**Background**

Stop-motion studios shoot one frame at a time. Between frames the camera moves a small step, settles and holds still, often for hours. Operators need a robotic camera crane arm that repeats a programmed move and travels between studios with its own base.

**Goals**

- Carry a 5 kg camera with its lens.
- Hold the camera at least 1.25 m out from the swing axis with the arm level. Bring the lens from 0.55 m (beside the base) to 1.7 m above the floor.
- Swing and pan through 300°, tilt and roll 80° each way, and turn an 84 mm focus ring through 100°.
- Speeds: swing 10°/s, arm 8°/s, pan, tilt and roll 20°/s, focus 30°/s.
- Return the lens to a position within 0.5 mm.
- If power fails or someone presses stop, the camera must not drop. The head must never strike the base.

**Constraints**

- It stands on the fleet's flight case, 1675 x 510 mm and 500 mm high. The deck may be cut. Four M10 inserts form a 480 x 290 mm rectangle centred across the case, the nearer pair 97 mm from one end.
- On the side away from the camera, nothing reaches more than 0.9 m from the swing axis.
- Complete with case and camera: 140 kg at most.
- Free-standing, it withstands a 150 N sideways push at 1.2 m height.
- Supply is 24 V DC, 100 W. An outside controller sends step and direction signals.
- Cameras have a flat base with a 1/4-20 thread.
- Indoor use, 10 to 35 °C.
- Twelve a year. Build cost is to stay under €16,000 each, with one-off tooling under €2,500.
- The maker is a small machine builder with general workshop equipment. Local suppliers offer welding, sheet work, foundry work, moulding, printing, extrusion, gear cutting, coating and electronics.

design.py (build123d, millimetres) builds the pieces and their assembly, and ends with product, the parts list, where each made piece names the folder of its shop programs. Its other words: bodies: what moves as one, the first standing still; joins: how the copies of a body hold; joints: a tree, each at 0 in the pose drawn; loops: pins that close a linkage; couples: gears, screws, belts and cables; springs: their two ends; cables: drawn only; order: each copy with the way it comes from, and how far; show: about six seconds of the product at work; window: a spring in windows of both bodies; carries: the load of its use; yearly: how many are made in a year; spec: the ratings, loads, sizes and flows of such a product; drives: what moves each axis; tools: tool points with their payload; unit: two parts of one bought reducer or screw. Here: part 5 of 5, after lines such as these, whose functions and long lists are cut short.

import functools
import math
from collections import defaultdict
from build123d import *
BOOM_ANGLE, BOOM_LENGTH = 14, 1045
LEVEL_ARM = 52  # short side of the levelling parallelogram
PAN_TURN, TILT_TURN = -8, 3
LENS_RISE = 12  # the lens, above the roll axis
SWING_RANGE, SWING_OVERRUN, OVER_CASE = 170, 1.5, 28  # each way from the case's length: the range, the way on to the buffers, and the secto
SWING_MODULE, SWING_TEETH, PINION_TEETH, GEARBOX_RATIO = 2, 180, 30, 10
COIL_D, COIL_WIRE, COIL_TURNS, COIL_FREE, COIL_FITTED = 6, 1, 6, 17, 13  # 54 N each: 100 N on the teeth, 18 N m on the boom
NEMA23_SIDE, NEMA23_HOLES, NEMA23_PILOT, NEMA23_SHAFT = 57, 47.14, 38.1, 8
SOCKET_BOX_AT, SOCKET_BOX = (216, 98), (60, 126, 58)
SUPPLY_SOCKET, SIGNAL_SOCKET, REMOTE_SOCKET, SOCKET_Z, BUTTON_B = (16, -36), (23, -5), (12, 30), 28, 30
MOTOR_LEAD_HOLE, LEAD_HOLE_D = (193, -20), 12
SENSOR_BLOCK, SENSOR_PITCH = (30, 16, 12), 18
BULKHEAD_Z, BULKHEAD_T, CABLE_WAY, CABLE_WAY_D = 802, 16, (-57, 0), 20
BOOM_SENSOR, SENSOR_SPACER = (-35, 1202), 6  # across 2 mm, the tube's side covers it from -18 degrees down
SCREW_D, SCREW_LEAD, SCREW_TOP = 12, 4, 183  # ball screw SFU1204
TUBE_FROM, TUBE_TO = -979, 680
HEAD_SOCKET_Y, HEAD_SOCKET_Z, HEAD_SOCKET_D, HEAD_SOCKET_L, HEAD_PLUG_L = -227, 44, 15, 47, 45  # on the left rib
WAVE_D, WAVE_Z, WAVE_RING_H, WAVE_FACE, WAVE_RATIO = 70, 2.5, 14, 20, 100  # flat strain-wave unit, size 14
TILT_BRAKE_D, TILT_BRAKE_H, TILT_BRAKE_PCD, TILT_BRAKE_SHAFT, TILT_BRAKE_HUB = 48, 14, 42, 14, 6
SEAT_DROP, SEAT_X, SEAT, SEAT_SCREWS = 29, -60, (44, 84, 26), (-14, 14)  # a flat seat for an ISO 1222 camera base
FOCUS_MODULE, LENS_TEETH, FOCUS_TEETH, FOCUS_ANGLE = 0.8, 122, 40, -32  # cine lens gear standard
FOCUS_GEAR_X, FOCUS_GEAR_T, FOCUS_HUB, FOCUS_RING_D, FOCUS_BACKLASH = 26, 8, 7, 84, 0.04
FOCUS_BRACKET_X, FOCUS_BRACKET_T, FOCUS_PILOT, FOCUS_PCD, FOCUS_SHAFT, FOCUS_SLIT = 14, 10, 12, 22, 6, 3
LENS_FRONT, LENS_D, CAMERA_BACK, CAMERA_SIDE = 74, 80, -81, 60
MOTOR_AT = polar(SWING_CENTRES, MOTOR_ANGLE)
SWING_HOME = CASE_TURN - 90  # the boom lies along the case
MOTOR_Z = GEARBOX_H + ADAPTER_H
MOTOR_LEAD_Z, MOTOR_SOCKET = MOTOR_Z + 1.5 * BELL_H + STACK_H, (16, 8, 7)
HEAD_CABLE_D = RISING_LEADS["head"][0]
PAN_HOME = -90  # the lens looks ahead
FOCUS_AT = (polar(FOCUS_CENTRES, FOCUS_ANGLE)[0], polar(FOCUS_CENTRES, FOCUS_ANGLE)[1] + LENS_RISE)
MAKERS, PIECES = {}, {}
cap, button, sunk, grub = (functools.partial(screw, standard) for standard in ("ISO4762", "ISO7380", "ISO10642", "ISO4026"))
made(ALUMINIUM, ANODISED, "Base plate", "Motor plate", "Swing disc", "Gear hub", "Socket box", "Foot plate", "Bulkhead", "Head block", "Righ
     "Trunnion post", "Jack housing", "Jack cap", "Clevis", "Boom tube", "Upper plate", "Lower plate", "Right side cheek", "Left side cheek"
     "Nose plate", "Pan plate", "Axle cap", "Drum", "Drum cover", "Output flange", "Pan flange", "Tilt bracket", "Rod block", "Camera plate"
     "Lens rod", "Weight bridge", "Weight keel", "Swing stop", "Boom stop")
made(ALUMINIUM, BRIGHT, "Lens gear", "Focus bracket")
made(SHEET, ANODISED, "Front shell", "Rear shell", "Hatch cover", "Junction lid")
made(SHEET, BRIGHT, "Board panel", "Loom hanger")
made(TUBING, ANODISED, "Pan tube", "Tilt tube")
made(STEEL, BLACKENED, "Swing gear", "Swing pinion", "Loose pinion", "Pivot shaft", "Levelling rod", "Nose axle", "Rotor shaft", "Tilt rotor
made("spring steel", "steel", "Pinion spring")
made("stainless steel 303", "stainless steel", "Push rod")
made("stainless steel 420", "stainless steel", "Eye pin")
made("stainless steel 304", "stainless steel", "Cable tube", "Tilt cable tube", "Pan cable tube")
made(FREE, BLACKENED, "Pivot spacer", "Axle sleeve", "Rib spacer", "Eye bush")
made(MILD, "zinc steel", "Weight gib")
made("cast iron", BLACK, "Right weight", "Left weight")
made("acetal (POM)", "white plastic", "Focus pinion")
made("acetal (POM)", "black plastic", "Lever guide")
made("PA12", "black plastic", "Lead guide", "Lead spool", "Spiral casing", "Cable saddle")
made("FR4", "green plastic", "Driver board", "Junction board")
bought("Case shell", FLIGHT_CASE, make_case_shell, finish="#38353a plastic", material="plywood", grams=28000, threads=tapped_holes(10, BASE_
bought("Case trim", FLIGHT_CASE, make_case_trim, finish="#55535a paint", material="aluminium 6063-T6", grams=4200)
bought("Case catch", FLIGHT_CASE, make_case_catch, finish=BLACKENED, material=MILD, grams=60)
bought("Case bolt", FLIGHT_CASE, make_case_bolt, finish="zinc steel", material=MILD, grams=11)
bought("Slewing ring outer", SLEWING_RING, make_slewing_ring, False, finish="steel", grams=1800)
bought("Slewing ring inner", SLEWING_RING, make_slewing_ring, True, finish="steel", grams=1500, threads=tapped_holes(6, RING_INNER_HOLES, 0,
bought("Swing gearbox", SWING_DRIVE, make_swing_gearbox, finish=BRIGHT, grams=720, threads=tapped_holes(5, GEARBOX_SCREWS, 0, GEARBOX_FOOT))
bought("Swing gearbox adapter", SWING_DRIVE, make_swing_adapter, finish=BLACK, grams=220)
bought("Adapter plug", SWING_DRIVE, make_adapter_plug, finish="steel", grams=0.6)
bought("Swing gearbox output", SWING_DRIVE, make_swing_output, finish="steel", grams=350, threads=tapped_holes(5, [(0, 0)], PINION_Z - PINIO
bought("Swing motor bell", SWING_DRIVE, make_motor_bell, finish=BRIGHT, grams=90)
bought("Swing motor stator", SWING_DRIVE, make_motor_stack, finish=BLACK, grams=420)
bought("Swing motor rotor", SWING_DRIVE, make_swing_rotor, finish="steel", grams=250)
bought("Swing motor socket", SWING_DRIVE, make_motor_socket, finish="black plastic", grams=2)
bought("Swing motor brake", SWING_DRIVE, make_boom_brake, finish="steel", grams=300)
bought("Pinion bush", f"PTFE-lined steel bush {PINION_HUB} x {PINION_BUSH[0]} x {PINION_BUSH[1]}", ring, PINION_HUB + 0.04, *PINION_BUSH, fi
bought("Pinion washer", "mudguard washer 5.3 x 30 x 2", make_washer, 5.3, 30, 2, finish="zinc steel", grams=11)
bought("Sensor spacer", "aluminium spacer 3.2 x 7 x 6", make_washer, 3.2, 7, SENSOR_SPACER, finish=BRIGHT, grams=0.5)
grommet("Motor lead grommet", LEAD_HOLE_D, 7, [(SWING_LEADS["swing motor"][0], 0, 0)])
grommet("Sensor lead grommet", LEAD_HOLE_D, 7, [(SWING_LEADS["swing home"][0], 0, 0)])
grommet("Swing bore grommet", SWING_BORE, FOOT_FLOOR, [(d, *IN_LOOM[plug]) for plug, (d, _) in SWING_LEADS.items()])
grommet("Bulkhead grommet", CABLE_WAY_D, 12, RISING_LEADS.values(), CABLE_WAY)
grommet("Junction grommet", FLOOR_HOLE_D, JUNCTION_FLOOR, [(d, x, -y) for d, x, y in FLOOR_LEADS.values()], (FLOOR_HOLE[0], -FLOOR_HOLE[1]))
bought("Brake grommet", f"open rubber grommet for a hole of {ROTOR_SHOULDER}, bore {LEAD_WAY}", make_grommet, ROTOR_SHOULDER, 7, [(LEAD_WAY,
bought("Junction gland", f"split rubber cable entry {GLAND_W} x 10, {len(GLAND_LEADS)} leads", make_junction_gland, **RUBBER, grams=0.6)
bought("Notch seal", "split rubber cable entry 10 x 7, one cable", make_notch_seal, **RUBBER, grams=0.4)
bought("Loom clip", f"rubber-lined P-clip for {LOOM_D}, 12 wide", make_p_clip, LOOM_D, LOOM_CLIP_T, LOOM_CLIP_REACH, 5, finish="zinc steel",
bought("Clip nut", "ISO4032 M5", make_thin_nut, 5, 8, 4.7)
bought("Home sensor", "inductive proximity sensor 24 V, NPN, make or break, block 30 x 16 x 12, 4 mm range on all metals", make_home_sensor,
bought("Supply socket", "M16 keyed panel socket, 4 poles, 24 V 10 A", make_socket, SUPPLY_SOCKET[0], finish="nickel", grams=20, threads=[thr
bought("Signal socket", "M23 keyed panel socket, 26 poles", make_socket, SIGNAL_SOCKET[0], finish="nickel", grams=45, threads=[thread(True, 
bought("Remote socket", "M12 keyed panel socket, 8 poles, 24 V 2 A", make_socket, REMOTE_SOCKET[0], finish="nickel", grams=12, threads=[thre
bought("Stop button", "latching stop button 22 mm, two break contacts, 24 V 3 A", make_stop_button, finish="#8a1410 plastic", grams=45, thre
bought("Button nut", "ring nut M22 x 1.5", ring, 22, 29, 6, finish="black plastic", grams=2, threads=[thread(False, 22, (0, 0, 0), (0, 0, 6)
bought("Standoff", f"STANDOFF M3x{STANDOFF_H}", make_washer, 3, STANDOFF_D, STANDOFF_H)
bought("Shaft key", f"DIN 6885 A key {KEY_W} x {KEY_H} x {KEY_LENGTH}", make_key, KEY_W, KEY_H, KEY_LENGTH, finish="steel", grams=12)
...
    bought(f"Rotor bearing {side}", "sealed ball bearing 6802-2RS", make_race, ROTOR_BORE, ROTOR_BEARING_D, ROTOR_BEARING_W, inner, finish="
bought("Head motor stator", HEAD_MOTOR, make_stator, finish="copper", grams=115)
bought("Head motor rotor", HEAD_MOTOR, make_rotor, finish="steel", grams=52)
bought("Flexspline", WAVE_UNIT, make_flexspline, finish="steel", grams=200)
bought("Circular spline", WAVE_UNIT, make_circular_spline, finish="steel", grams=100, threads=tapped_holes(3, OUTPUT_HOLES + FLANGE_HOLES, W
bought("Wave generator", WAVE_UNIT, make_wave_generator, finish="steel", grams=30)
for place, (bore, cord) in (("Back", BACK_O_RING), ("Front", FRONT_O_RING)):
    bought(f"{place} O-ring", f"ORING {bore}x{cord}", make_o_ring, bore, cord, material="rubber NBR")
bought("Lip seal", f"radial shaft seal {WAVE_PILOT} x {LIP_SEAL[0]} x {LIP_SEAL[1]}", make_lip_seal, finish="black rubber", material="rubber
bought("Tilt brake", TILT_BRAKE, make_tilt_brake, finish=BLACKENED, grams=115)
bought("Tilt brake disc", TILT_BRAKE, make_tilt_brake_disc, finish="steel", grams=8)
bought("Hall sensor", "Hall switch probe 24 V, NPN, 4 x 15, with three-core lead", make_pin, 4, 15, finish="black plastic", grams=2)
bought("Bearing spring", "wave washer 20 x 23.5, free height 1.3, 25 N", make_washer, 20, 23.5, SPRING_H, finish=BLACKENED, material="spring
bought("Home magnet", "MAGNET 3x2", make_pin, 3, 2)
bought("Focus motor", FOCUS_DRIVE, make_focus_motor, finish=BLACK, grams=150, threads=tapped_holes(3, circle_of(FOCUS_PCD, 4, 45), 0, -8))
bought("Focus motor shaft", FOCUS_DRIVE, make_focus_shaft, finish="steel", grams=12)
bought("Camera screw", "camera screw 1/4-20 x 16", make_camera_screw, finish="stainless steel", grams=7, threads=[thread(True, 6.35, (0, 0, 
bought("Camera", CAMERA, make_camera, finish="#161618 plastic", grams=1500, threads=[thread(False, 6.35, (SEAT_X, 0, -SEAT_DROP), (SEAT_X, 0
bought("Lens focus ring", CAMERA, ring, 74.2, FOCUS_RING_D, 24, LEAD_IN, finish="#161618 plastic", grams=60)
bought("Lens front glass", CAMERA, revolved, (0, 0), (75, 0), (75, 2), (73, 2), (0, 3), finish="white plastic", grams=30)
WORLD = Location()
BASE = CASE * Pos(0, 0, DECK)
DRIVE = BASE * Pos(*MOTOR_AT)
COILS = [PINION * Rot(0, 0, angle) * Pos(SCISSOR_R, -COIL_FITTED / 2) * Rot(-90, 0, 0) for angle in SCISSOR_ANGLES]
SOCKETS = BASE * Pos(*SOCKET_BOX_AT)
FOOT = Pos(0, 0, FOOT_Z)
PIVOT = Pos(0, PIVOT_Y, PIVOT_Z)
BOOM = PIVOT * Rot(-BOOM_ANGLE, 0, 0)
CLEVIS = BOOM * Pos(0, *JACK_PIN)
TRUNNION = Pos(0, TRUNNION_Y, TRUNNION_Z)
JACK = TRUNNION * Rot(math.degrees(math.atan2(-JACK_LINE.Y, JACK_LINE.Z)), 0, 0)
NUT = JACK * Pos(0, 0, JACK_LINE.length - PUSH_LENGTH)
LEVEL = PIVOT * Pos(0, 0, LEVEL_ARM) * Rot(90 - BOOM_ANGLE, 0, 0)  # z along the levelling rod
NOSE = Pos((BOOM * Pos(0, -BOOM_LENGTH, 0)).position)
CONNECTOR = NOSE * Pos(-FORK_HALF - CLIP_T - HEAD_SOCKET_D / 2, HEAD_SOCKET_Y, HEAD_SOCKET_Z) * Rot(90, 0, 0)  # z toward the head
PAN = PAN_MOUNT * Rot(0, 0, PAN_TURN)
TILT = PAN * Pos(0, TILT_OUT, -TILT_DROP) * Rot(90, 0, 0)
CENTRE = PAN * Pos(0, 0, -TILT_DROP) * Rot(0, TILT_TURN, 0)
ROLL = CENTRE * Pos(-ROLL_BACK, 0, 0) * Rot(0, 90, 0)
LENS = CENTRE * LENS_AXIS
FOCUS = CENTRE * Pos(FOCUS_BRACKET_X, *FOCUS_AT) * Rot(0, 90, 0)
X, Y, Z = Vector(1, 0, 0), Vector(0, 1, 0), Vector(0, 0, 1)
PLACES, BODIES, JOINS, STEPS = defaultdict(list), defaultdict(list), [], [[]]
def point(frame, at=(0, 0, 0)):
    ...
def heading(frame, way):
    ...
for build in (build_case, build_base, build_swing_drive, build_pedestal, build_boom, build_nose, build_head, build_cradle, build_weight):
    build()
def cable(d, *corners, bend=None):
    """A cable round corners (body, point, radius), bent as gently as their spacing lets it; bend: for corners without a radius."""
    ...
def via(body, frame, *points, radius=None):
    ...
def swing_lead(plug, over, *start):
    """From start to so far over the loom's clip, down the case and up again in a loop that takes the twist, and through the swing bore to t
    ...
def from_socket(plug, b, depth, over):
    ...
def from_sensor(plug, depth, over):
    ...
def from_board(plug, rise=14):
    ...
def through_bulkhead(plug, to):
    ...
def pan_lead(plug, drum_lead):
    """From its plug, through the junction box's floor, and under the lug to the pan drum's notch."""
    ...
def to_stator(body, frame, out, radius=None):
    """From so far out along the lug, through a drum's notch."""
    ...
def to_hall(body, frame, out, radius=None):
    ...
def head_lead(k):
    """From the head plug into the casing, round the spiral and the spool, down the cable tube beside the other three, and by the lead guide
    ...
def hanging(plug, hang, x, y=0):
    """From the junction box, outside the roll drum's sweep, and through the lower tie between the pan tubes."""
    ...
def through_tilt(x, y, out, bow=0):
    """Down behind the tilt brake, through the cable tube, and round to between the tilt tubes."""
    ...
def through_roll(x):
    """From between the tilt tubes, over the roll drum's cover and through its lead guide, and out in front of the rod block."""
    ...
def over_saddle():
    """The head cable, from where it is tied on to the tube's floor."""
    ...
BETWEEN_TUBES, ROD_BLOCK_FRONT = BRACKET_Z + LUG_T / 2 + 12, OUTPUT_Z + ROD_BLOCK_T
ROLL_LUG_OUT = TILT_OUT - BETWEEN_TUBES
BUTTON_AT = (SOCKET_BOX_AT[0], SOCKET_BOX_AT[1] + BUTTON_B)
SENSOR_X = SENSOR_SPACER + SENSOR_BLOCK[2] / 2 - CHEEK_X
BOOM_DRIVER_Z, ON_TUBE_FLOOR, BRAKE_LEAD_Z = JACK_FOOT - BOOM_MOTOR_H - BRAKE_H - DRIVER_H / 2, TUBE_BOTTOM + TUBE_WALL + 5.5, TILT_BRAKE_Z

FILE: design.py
CABLES = [
    from_socket("supply", SUPPLY_SOCKET[1], 32, 54),
    from_socket("signal", SIGNAL_SOCKET[1], 40, 25),
    cable(4, *via("base", SOCKETS, *((x, REMOTE_SOCKET[1], SOCKET_Z) for x in (SOCKET_BOX[0] / 2 - 14, 10)))),
    swing_lead("stop", 28, *via("base", BASE, (*BUTTON_AT, SOCKET_BOX[2] - 40), (*BUTTON_AT, -58))),
    swing_lead("swing motor", 38, *via("base", BASE, (MOTOR_LEAD_HOLE[0], MOTOR_AT[1] + NEMA23_SIDE / 2 + MOTOR_SOCKET[2], MOTOR_LEAD_Z), (*MOTOR_LEAD_HOLE, MOTOR_LEAD_Z), (*MOTOR_LEAD_HOLE, -40))),
    from_sensor("swing home", 42, 25),
    from_sensor("swing side", 42, 20),
    cable(7, *from_board("boom motor", 48), *via("pedestal", WORLD, (68, 12, 782)), *via("jack", JACK, (66, 0, BOOM_DRIVER_Z), (NEMA23_SIDE / 2, 0, BOOM_DRIVER_Z)), bend=22),
    cable(3, *through_bulkhead("boom home", 980), *via("pedestal", WORLD, (-23, 12, 1065), (-23, 12, 1162), (SENSOR_X, BOOM_SENSOR[0], 1168), (SENSOR_X, BOOM_SENSOR[0], BOOM_SENSOR[1] - SENSOR_BLOCK[0] / 2))),
    # The head cable's slack: for the boom a bow beside the jack, and for the nose a snake on the tube's floor
    cable(HEAD_CABLE_D, *through_bulkhead("head", 840), *via("pedestal", WORLD, (CABLE_WAY[0], 66, 905), (CABLE_WAY[0] + 2, 8, 980), (0, 8, 1060), (0, 0, 1130)), *over_saddle(),
          *via("boom", BOOM, (0, -500, ON_TUBE_FLOOR), *((16 * (-1) ** k, -545 - 55 * k, ON_TUBE_FLOOR) for k in range(7)), (0, TUBE_FROM + 40, ON_TUBE_FLOOR), (0, TUBE_FROM, ON_TUBE_FLOOR)),
          *via("nose", NOSE, (0, -20, -26), (0, -75, HEAD_SOCKET_Z)), *via("nose", CONNECTOR, *((0, 0, -HEAD_SOCKET_L - z) for z in (30, 0))), bend=30.5),
    *[head_lead(k) for k in range(4)],
    pan_lead("pan motor", to_stator("pan", PAN, 56)),
    pan_lead("pan home", to_hall("pan", PAN, 60)),
    cable(3, *hanging("tilt motor", 47, -9), *to_stator("pan", TILT, 78, 30)),
    cable(2, *hanging("tilt home", 44, -5), *to_hall("pan", TILT, 78, 30)),
    cable(2, *hanging("tilt brake", 42, 13), *via("pan", TILT, (0, 50, BRAKE_LEAD_Z), (0, TILT_BRAKE_D / 2, BRAKE_LEAD_Z), radius=30)),
    cable(3, *hanging("roll motor", 47, -1, 3), *through_tilt(-1.2, -1.2, 59, 16), *to_stator("tilt", ROLL, ROLL_LUG_OUT, 30)),
    cable(2, *hanging("roll home", 44, 3, 3), *through_tilt(1.5, -1.3, 57), *to_hall("tilt", ROLL, ROLL_LUG_OUT, 45)),
    cable(2, *hanging("focus motor", 45, 6, 3), *through_tilt(-1.3, 1.5, 54), *through_roll(1.2), *via("roll", ROLL, (-FOCUS_AT[1], CAMERA_SIDE + 6, ROD_BLOCK_FRONT + 2.5)),
          *via("roll", CENTRE, (FOCUS_BRACKET_X - 48, CAMERA_SIDE + 6, FOCUS_AT[1])), bend=6.5),
    cable(2, *hanging("shutter", 45, 9, 3), *through_tilt(1.1, 1.2, 54), *through_roll(-1.2), *via("roll", ROLL, (-1.2, CAMERA_SIDE + 16, ROD_BLOCK_FRONT + 2.5)),
          *via("roll", CENTRE, (SEAT_X - 3, CAMERA_SIDE + 16, 0), (SEAT_X - 3, CAMERA_SIDE, 0)), bend=6.5),
]

# ================================================================ Assembly


def copies(name):
    piece = MAKERS[name]()
    return [place * piece for place in PLACES[name]]


if __name__ == "__main__":
    assembly = Compound(children=[
        *copies("Case shell"),  # Case shell
        *copies("Case trim"),  # Case trim
        *copies("Case catch"),  # Case catch
        *copies("Case bolt"),  # Case bolt
        *copies("Base plate"),  # Base plate
        *copies("Motor lead grommet"),  # Motor lead grommet
        *copies("Sensor lead grommet"),  # Sensor lead grommet
        *copies("Slewing ring outer"),  # Slewing ring outer
        *copies("Slewing ring inner"),  # Slewing ring inner
        *copies("Cap screw M6x30"),  # Cap screw M6x30
        *copies("Socket box"),  # Socket box
        *copies("Supply socket"),  # Supply socket
        *copies("Signal socket"),  # Signal socket
        *copies("Remote socket"),  # Remote socket
        *copies("Stop button"),  # Stop button
        *copies("Button nut"),  # Button nut
        *copies("Countersunk screw M4x25"),  # Countersunk screw M4x25
        *copies("Gear hub"),  # Gear hub
        *copies("Swing gear"),  # Swing gear
        *copies("Cap screw M6x40"),  # Cap screw M6x40
        *copies("Swing stop"),  # Swing stop
        *copies("Countersunk screw M6x20"),  # Countersunk screw M6x20
        *copies("Stop pad"),  # Stop pad
        *copies("Home sensor"),  # Home sensor
        *copies("Cap screw M3x16"),  # Cap screw M3x16
        *copies("Loom hanger"),  # Loom hanger
        *copies("Cap screw M5x12"),  # Cap screw M5x12
        *copies("Loom clip"),  # Loom clip
        *copies("Clip nut"),  # Clip nut
        *copies("Countersunk screw M10x40"),  # Countersunk screw M10x40
        *copies("Swing disc"),  # Swing disc
        *copies("Dowel 6x16"),  # Dowel 6x16
        *copies("Motor plate"),  # Motor plate
        *copies("Swing gearbox"),  # Swing gearbox
        *copies("Swing gearbox adapter"),  # Swing gearbox adapter
        *copies("Adapter plug"),  # Adapter plug
        *copies("Swing gearbox output"),  # Swing gearbox output
        *copies("Swing motor bell"),  # Swing motor bell
        *copies("Swing motor stator"),  # Swing motor stator
        *copies("Swing motor socket"),  # Swing motor socket
        *copies("Swing motor rotor"),  # Swing motor rotor
        *copies("Countersunk screw M5x16"),  # Countersunk screw M5x16
        *copies("Swing motor brake"),  # Swing motor brake
        *copies("Set screw M3x5"),  # Set screw M3x5
        *copies("Swing pinion"),  # Swing pinion
        *copies("Pinion spring"),  # Pinion spring
        *copies("Loose pinion"),  # Loose pinion
        *copies("Pinion bush"),  # Pinion bush
        *copies("Pinion washer"),  # Pinion washer
        *copies("Foot plate"),  # Foot plate
        *copies("Swing bore grommet"),  # Swing bore grommet
        *copies("Board panel"),  # Board panel
        *copies("Standoff"),  # Standoff
        *copies("Driver board"),  # Driver board
        *copies("Cap screw M3x6"),  # Cap screw M3x6
        *copies("Jack housing"),  # Jack housing
        *copies("Dowel 10x20"),  # Dowel 10x20
        *copies("Ball screw"),  # Ball screw
        *copies("Ball nut"),  # Ball nut
        *copies("Jack cap"),  # Jack cap
        *copies("Nut buffer"),  # Nut buffer
        *copies("Thrust bearing inner"),  # Thrust bearing inner
        *copies("Thrust bearing outer"),  # Thrust bearing outer
        *copies("Screw lock nut"),  # Screw lock nut
        *copies("Countersunk screw M4x12"),  # Countersunk screw M4x12
        *copies("Coupling"),  # Coupling
        *copies("Boom motor stator"),  # Boom motor stator
        *copies("Boom motor brake"),  # Boom motor brake
        *copies("Boom motor driver"),  # Boom motor driver
        *copies("Boom motor rotor"),  # Boom motor rotor
        *copies("Push rod"),  # Push rod
        *copies("Push rod bush"),  # Push rod bush
        *copies("Cap screw M4x16"),  # Cap screw M4x16
        *copies("Trunnion post"),  # Trunnion post
        *copies("Trunnion bush"),  # Trunnion bush
        *copies("Bulkhead"),  # Bulkhead
        *copies("Bulkhead grommet"),  # Bulkhead grommet
        *copies("Head block"),  # Head block
        *copies("Front shell"),  # Front shell
        *copies("Rear shell"),  # Rear shell
        *copies("Hatch cover"),  # Hatch cover
        *copies("Button screw M4x6"),  # Button screw M4x6
        *copies("Boom buffer"),  # Boom buffer
        *copies("Dowel 10x80"),  # Dowel 10x80
        *copies("Dowel 8x25"),  # Dowel 8x25
        *copies("Right cheek"),  # Right cheek
        *copies("Countersunk screw M8x30"),  # Countersunk screw M8x30
        *copies("Left cheek"),  # Left cheek
        *copies("Sensor spacer"),  # Sensor spacer
        *copies("Cap screw M3x20"),  # Cap screw M3x20
        *copies("Boom tube"),  # Boom tube
        *copies("Levelling rod"),  # Levelling rod
        *copies("Rod end"),  # Rod end
        *copies("Rod end ball"),  # Rod end ball
        *copies("Levelling stud"),  # Levelling stud
        *copies("Fine lock nut"),  # Fine lock nut
        *copies("Fine rod end"),  # Fine rod end
        *copies("Fine rod end ball"),  # Fine rod end ball
        *copies("Anchor lever"),  # Anchor lever
        *copies("Dowel 8x40"),  # Dowel 8x40
        *copies("Lever guide"),  # Lever guide
        *copies("Rivet nut M5"),  # Rivet nut M5
        *copies("Rivet nut M8"),  # Rivet nut M8
        *copies("Upper plate"),  # Upper plate
        *copies("Countersunk screw M5x20"),  # Countersunk screw M5x20
        *copies("Lower plate"),  # Lower plate
        *copies("Clevis"),  # Clevis
        *copies("Cable saddle"),  # Cable saddle
        *copies("Button screw M4x10"),  # Button screw M4x10
        *copies("Saddle tie"),  # Saddle tie
        *copies("Boom stop"),  # Boom stop
        *copies("Countersunk screw M5x45"),  # Countersunk screw M5x45
        *copies("Nose sleeve"),  # Nose sleeve
        *copies("Spring pin"),  # Spring pin
        *copies("Tail cap"),  # Tail cap
        *copies("Pivot shaft"),  # Pivot shaft
        *copies("Shaft key"),  # Shaft key
        *copies("Set screw M8x16"),  # Set screw M8x16
        *copies("Countersunk screw M8x55"),  # Countersunk screw M8x55
        *copies("Eye pin"),  # Eye pin
        *copies("Pin clip"),  # Pin clip
        *copies("Preload nut"),  # Preload nut
        *copies("Pivot spacer"),  # Pivot spacer
        *copies("Pivot seal"),  # Pivot seal
        *copies("Pivot bearing cone"),  # Pivot bearing cone
        *copies("Right side cheek"),  # Right side cheek
        *copies("Pivot bearing cup"),  # Pivot bearing cup
        *copies("Dowel 6x20"),  # Dowel 6x20
        *copies("Left side cheek"),  # Left side cheek
        *copies("Nose plate"),  # Nose plate
        *copies("Pan plate"),  # Pan plate
        *copies("Right rib"),  # Right rib
        *copies("Eye bush"),  # Eye bush
        *copies("Rib spacer"),  # Rib spacer
        *copies("Nose bearing inner"),  # Nose bearing inner
        *copies("Nose bearing outer"),  # Nose bearing outer
        *copies("Left rib"),  # Left rib
        *copies("Axle sleeve"),  # Axle sleeve
        *copies("Countersunk screw M5x25"),  # Countersunk screw M5x25
        *copies("Countersunk screw M5x30"),  # Countersunk screw M5x30
        *copies("Nose axle"),  # Nose axle
        *copies("Axle cap"),  # Axle cap
        *copies("Head socket"),  # Head socket
        *copies("Head plug"),  # Head plug
        *copies("Socket clip"),  # Socket clip
        *copies("Drum"),  # Drum
        *copies("Dowel 3x10"),  # Dowel 3x10
        *copies("Rotor bearing inner"),  # Rotor bearing inner
        *copies("Rotor bearing outer"),  # Rotor bearing outer
        *copies("Head motor stator"),  # Head motor stator
        *copies("Rotor shaft"),  # Rotor shaft
        *copies("Head motor rotor"),  # Head motor rotor
        *copies("Notch seal"),  # Notch seal
        *copies("Drum cover"),  # Drum cover
        *copies("Bearing spring"),  # Bearing spring
        *copies("Countersunk screw M3x12"),  # Countersunk screw M3x12
        *copies("Lead guide"),  # Lead guide
        *copies("Pan cable tube"),  # Pan cable tube
        *copies("Button screw M3x8"),  # Button screw M3x8
        *copies("Flexspline"),  # Flexspline
        *copies("Circular spline"),  # Circular spline
        *copies("Wave generator"),  # Wave generator
        *copies("Back O-ring"),  # Back O-ring
        *copies("Front O-ring"),  # Front O-ring
        *copies("Button screw M3x20"),  # Button screw M3x20
        *copies("Button screw M3x10"),  # Button screw M3x10
        *copies("Hall sensor"),  # Hall sensor
        *copies("Pan flange"),  # Pan flange
        *copies("Home magnet"),  # Home magnet
        *copies("Lip seal"),  # Lip seal
        *copies("Junction box"),  # Junction box
        *copies("Countersunk screw M3x8"),  # Countersunk screw M3x8
        *copies("Junction grommet"),  # Junction grommet
        *copies("Junction board"),  # Junction board
        *copies("Junction gland"),  # Junction gland
        *copies("Junction lid"),  # Junction lid
        *copies("Lead spool"),  # Lead spool
        *copies("Spiral casing"),  # Spiral casing
        *copies("Tilt rotor shaft"),  # Tilt rotor shaft
        *copies("Tilt brake"),  # Tilt brake
        *copies("Tilt brake disc"),  # Tilt brake disc
        *copies("Brake grommet"),  # Brake grommet
        *copies("Output flange"),  # Output flange
        *copies("Tilt cable tube"),  # Tilt cable tube
        *copies("Pan tube"),  # Pan tube
        *copies("Cap screw M4x20"),  # Cap screw M4x20
        *copies("Tilt bracket"),  # Tilt bracket
        *copies("Cable tie"),  # Cable tie
        *copies("Cable tube"),  # Cable tube
        *copies("Tilt tube"),  # Tilt tube
        *copies("Rod block"),  # Rod block
        *copies("Lens rod"),  # Lens rod
        *copies("Camera plate"),  # Camera plate
        *copies("Camera"),  # Camera
        *copies("Lens focus ring"),  # Lens focus ring
        *copies("Lens front glass"),  # Lens front glass
        *copies("Camera screw"),  # Camera screw
        *copies("Cap screw M4x25"),  # Cap screw M4x25
        *copies("Focus bracket"),  # Focus bracket
        *copies("Focus motor"),  # Focus motor
        *copies("Focus motor shaft"),  # Focus motor shaft
        *copies("Countersunk screw M3x16"),  # Countersunk screw M3x16
        *copies("Focus pinion"),  # Focus pinion
        *copies("Lens gear"),  # Lens gear
        *copies("Tail stop"),  # Tail stop
        *copies("Right weight"),  # Right weight
        *copies("Weight bridge"),  # Weight bridge
        *copies("Weight keel"),  # Weight keel
        *copies("Left weight"),  # Left weight
        *copies("Countersunk screw M10x140"),  # Countersunk screw M10x140
        *copies("Weight gib"),  # Weight gib
        *copies("Cap screw M10x30"),  # Cap screw M10x30
        *copies("Cap screw M10x25"),  # Cap screw M10x25
    ])


def hinge(name, on, moves, frame, axis, limits=None, **more):
    return {"name": name, "type": "hinge", "on": on, "moves": moves, "at": point(frame), "axis": heading(frame, axis), **({"range": list(limits)} if limits else {}), **more}


def drive(joint, stator, rotor, rated, peak, speed, **more):
    return {"joint": joint, "by": [stator, rotor], "rated": rated, "peak": peak, "speed": speed, **more}


BOOM_RANGE = (-35 - BOOM_ANGLE, 40 - BOOM_ANGLE)
HEAD_AXES = (("pan", "pan", PAN, -1), ("tilt", "pan", TILT, 1), ("roll", "tilt", ROLL, 1))  # axis, the body of its drum, its place, and which side turns

product = {
    "name": "Motion-control camera crane",
    "yearly": 12,
    "pieces": PIECES,
    "bodies": dict(BODIES),
    # Set screws, and screws in gears, rotors and the jack, are fitted with medium thread-locker
    "joins": JOINS,

    "joints": [
        hinge("swing", "base", "pedestal", FOOT, Z, (SWING_HOME - SWING_RANGE, SWING_HOME + SWING_RANGE)),
        hinge("swing pinion", "base", "swing pinion", DRIVE, Z),
        hinge("loose pinion", "base", "loose pinion", DRIVE, Z),
        hinge("swing rotor", "base", "swing rotor", DRIVE * Pos(0, 0, MOTOR_Z), Z),
        hinge("boom", "pedestal", "boom", PIVOT, -X, BOOM_RANGE),
        hinge("jack", "pedestal", "jack", TRUNNION, X),
        {"name": "jack stroke", "type": "slide", "on": "jack", "moves": "push rod", "at": point(NUT), "axis": heading(JACK, Z), "range": [-61, 40]},
        hinge("jack screw", "jack", "jack screw", JACK, Z),
        hinge("levelling rod", "pedestal", "levelling rod", LEVEL, X),
        hinge("nose", "boom", "nose", NOSE, X),
        hinge("pan", "nose", "pan", PAN, Z, (PAN_HOME - PAN_TURN - 170, PAN_HOME - PAN_TURN + 170)),
        hinge("tilt", "pan", "tilt", TILT, Z, (TILT_TURN - 90, TILT_TURN + 90)),
        hinge("roll", "tilt", "roll", ROLL, Z, (-90, 90)),
        *[hinge(f"{axis} rotor", body, f"{axis} rotor", frame, Z) for axis, body, frame, _ in HEAD_AXES],
        hinge("focus", "roll", "focus ring", LENS * Pos(0, 0, FOCUS_GEAR_X), Z, (-60, 60)),
        hinge("focus pinion", "roll", "focus pinion", FOCUS, Z),
    ],
    "loops": [{"between": ["levelling rod", "nose"], "at": point(NOSE, (0, 0, LEVEL_ARM)), "axis": [1, 0, 0]},
              {"between": ["push rod", "boom"], "at": point(CLEVIS), "axis": [1, 0, 0]}],
    "couples": [
        {"follows": "swing pinion", "drive": "swing", "ratio": -SWING_TEETH / PINION_TEETH, "between": ["Swing pinion-1", "Swing gear-1"]},
        {"follows": "loose pinion", "drive": "swing", "ratio": -SWING_TEETH / PINION_TEETH, "between": ["Loose pinion-1", "Swing gear-1"]},
        {"follows": "swing rotor", "drive": "swing pinion", "ratio": GEARBOX_RATIO, "between": ["Swing motor rotor-1", "Swing gearbox output-1"], "unit": True},
        {"follows": "jack screw", "drive": "jack stroke", "ratio": -360 / SCREW_LEAD, "between": ["Ball screw-1", "Ball nut-1"], "unit": True},
        *[{"follows": f"{axis} rotor", "drive": axis, "ratio": side * (WAVE_RATIO + 1), "between": [f"Wave generator-{k}", f"Circular spline-{k}"], "unit": True} for k, (axis, _, _, side) in enumerate(HEAD_AXES, 1)],
        {"follows": "focus pinion", "drive": "focus", "ratio": -LENS_TEETH / FOCUS_TEETH, "between": ["Focus pinion-1", "Lens gear-1"]},
    ],
    "springs": [{"copy": f"Pinion spring-{k}", "from": ["loose pinion", point(coil)], "to": ["swing pinion", point(coil, (0, 0, COIL_FITTED))], "window": True} for k, coil in enumerate(COILS, 1)],
    "drives": [
        drive("swing", "Swing motor stator-1", "Swing motor rotor-1", 27, 39, 10, brake=True),  # at 0.6 A
        drive("boom", "Boom motor stator-1", "Boom motor rotor-1", 80, 105, 8, brake=True),  # through the ball screw, on the jack's shortest lever of 40 mm
        *[drive(axis, f"Head motor stator-{k}", f"Head motor rotor-{k}", *((7.7, 13) if axis == "tilt" else (4.4, 7.4)), 20, brake=axis == "tilt") for k, (axis, *_) in enumerate(HEAD_AXES, 1)],
        drive("focus", "Focus motor-1", "Focus motor shaft-1", 0.5, 0.8, 30),  # through its own gearbox and the lens gear, 42.7:1 in all
    ],
    # The weight slides 50 forward and 100 back. With its nose on the tick for the camera's mass, 0.5 to 5 kg, the boom is 25 N m tail-heavy when level, and 14 at the least at -35 degrees;
    # starting, stopping and the bearings' drag take 9, so the jack always pulls and its play is taken up.
    "tools": [{"on": "Camera plate-1", "at": point(CENTRE, (-30, 0, LENS_RISE)), "payload_kg": 5}],
    "carries": [{"on": ["Camera plate-1"], "newtons": 50}],
    # Supply: 24 V 10 A from an outside unit, by the supply socket and its cable, to J1 and fuse F1 (5 A) on the driver board, behind the hatch.
    # Rails: +24V 0.2 A (stop loops, U1); SENSORS 0.05 A behind F2 (six sensors); +5V 0.05 A from U1 (logic);
    # SAFE, 24 V behind the contacts of K1 and K2 in series; from it BRAKES, 0.6 A behind F3, and VMOT, 3.3 A behind the inrush limiter and a diode (all drivers).
    # Stop: two loops, each through one contact of the stop button and of the operator's pendant (remote socket), by the stop cable to J2; one holds K1, the other K2.
    # Either relay alone cuts the drives and all three brake coils. They come on again only when the pendant's reset button, a changeover, is pressed and let go, and only if both had dropped.
    # Step, direction, enable, home, fault, interlock and shutter signals: signal socket and its cable to J3, from the outside controller.
    # Swing motor 1 A, run at 0.6 A: driver A1 with a heat sink, set to 0.85 A peak; J4, swing motor lead, with its brake's two cores. Swing home and side sensors (make): J7 and J9, one lead each.
    # Boom motor 4 A (2 A from VMOT): its own driver closes the loop on its encoder; J5, boom motor lead. Boom home sensor (break): J8, its own lead.
    # Interlock: the flag covers the home sensor from 28 degrees to one side of the case, the side sensor from 28 to the other, and the tube covers the boom's sensor from -18 degrees down.
    # With the boom low and neither swing sensor covered, U3 and U4 pass no step to the swing and none that lowers the boom; so the boom goes on down to -35 degrees only beside the case.
    # Homing: the boom first, which rises clear of its sensor; then the swing, back to the flag's edge if the home sensor is covered, and else the other way. No search reaches a stop.
    # Swing brake 0.2 A (J4), boom brake 0.2 A (J5) and tilt brake 0.17 A (J6): BRAKES, and back through Q2, which conducts only while the drives are on and enabled, and no driver reports a fault or lost position.
    # Pan, tilt and roll motors 0.7 A and focus motor 0.4 A: drivers A2 to A5, set to 1 A peak for tilt and 0.6 A for pan, roll and focus; J6, head cable, head connector, four leads, junction board, one lead each.
    # Pan, tilt and roll Hall sensors, and the camera's shutter release: one lead each to the junction board, then as the motors to J6 and J3. There is no fan.
    # Head cable: 24 cores of 0.25 mm2, the signals screened. Head leads: six cores of 0.14 mm2 each, made for bending; their contacts go into the junction plug after threading.
    # With the head plug they are part of the head, and come off with it once casing and spool are lifted.
    "cables": CABLES,
    "order": STEPS[0],
    "show": [{"move": {"boom": -24, "tilt": 15, "pan": -50}, "seconds": 1.5},
             {"move": {"swing": 45, "boom": 25, "tilt": -35, "pan": -120, "focus": 45}, "seconds": 2},
             {"move": {"swing": 10, "roll": 50, "tilt": -10, "focus": -45}, "seconds": 1.3},
             {"move": {"swing": 0, "boom": 0, "pan": 0, "tilt": 0, "roll": 0, "focus": 0}, "seconds": 1.5}],
    # The mass is an estimate: 85 to 90 kg of crane, with its case and a camera.
    "spec": {"grams": 122000, "volts": 24, "watts": 100},
}
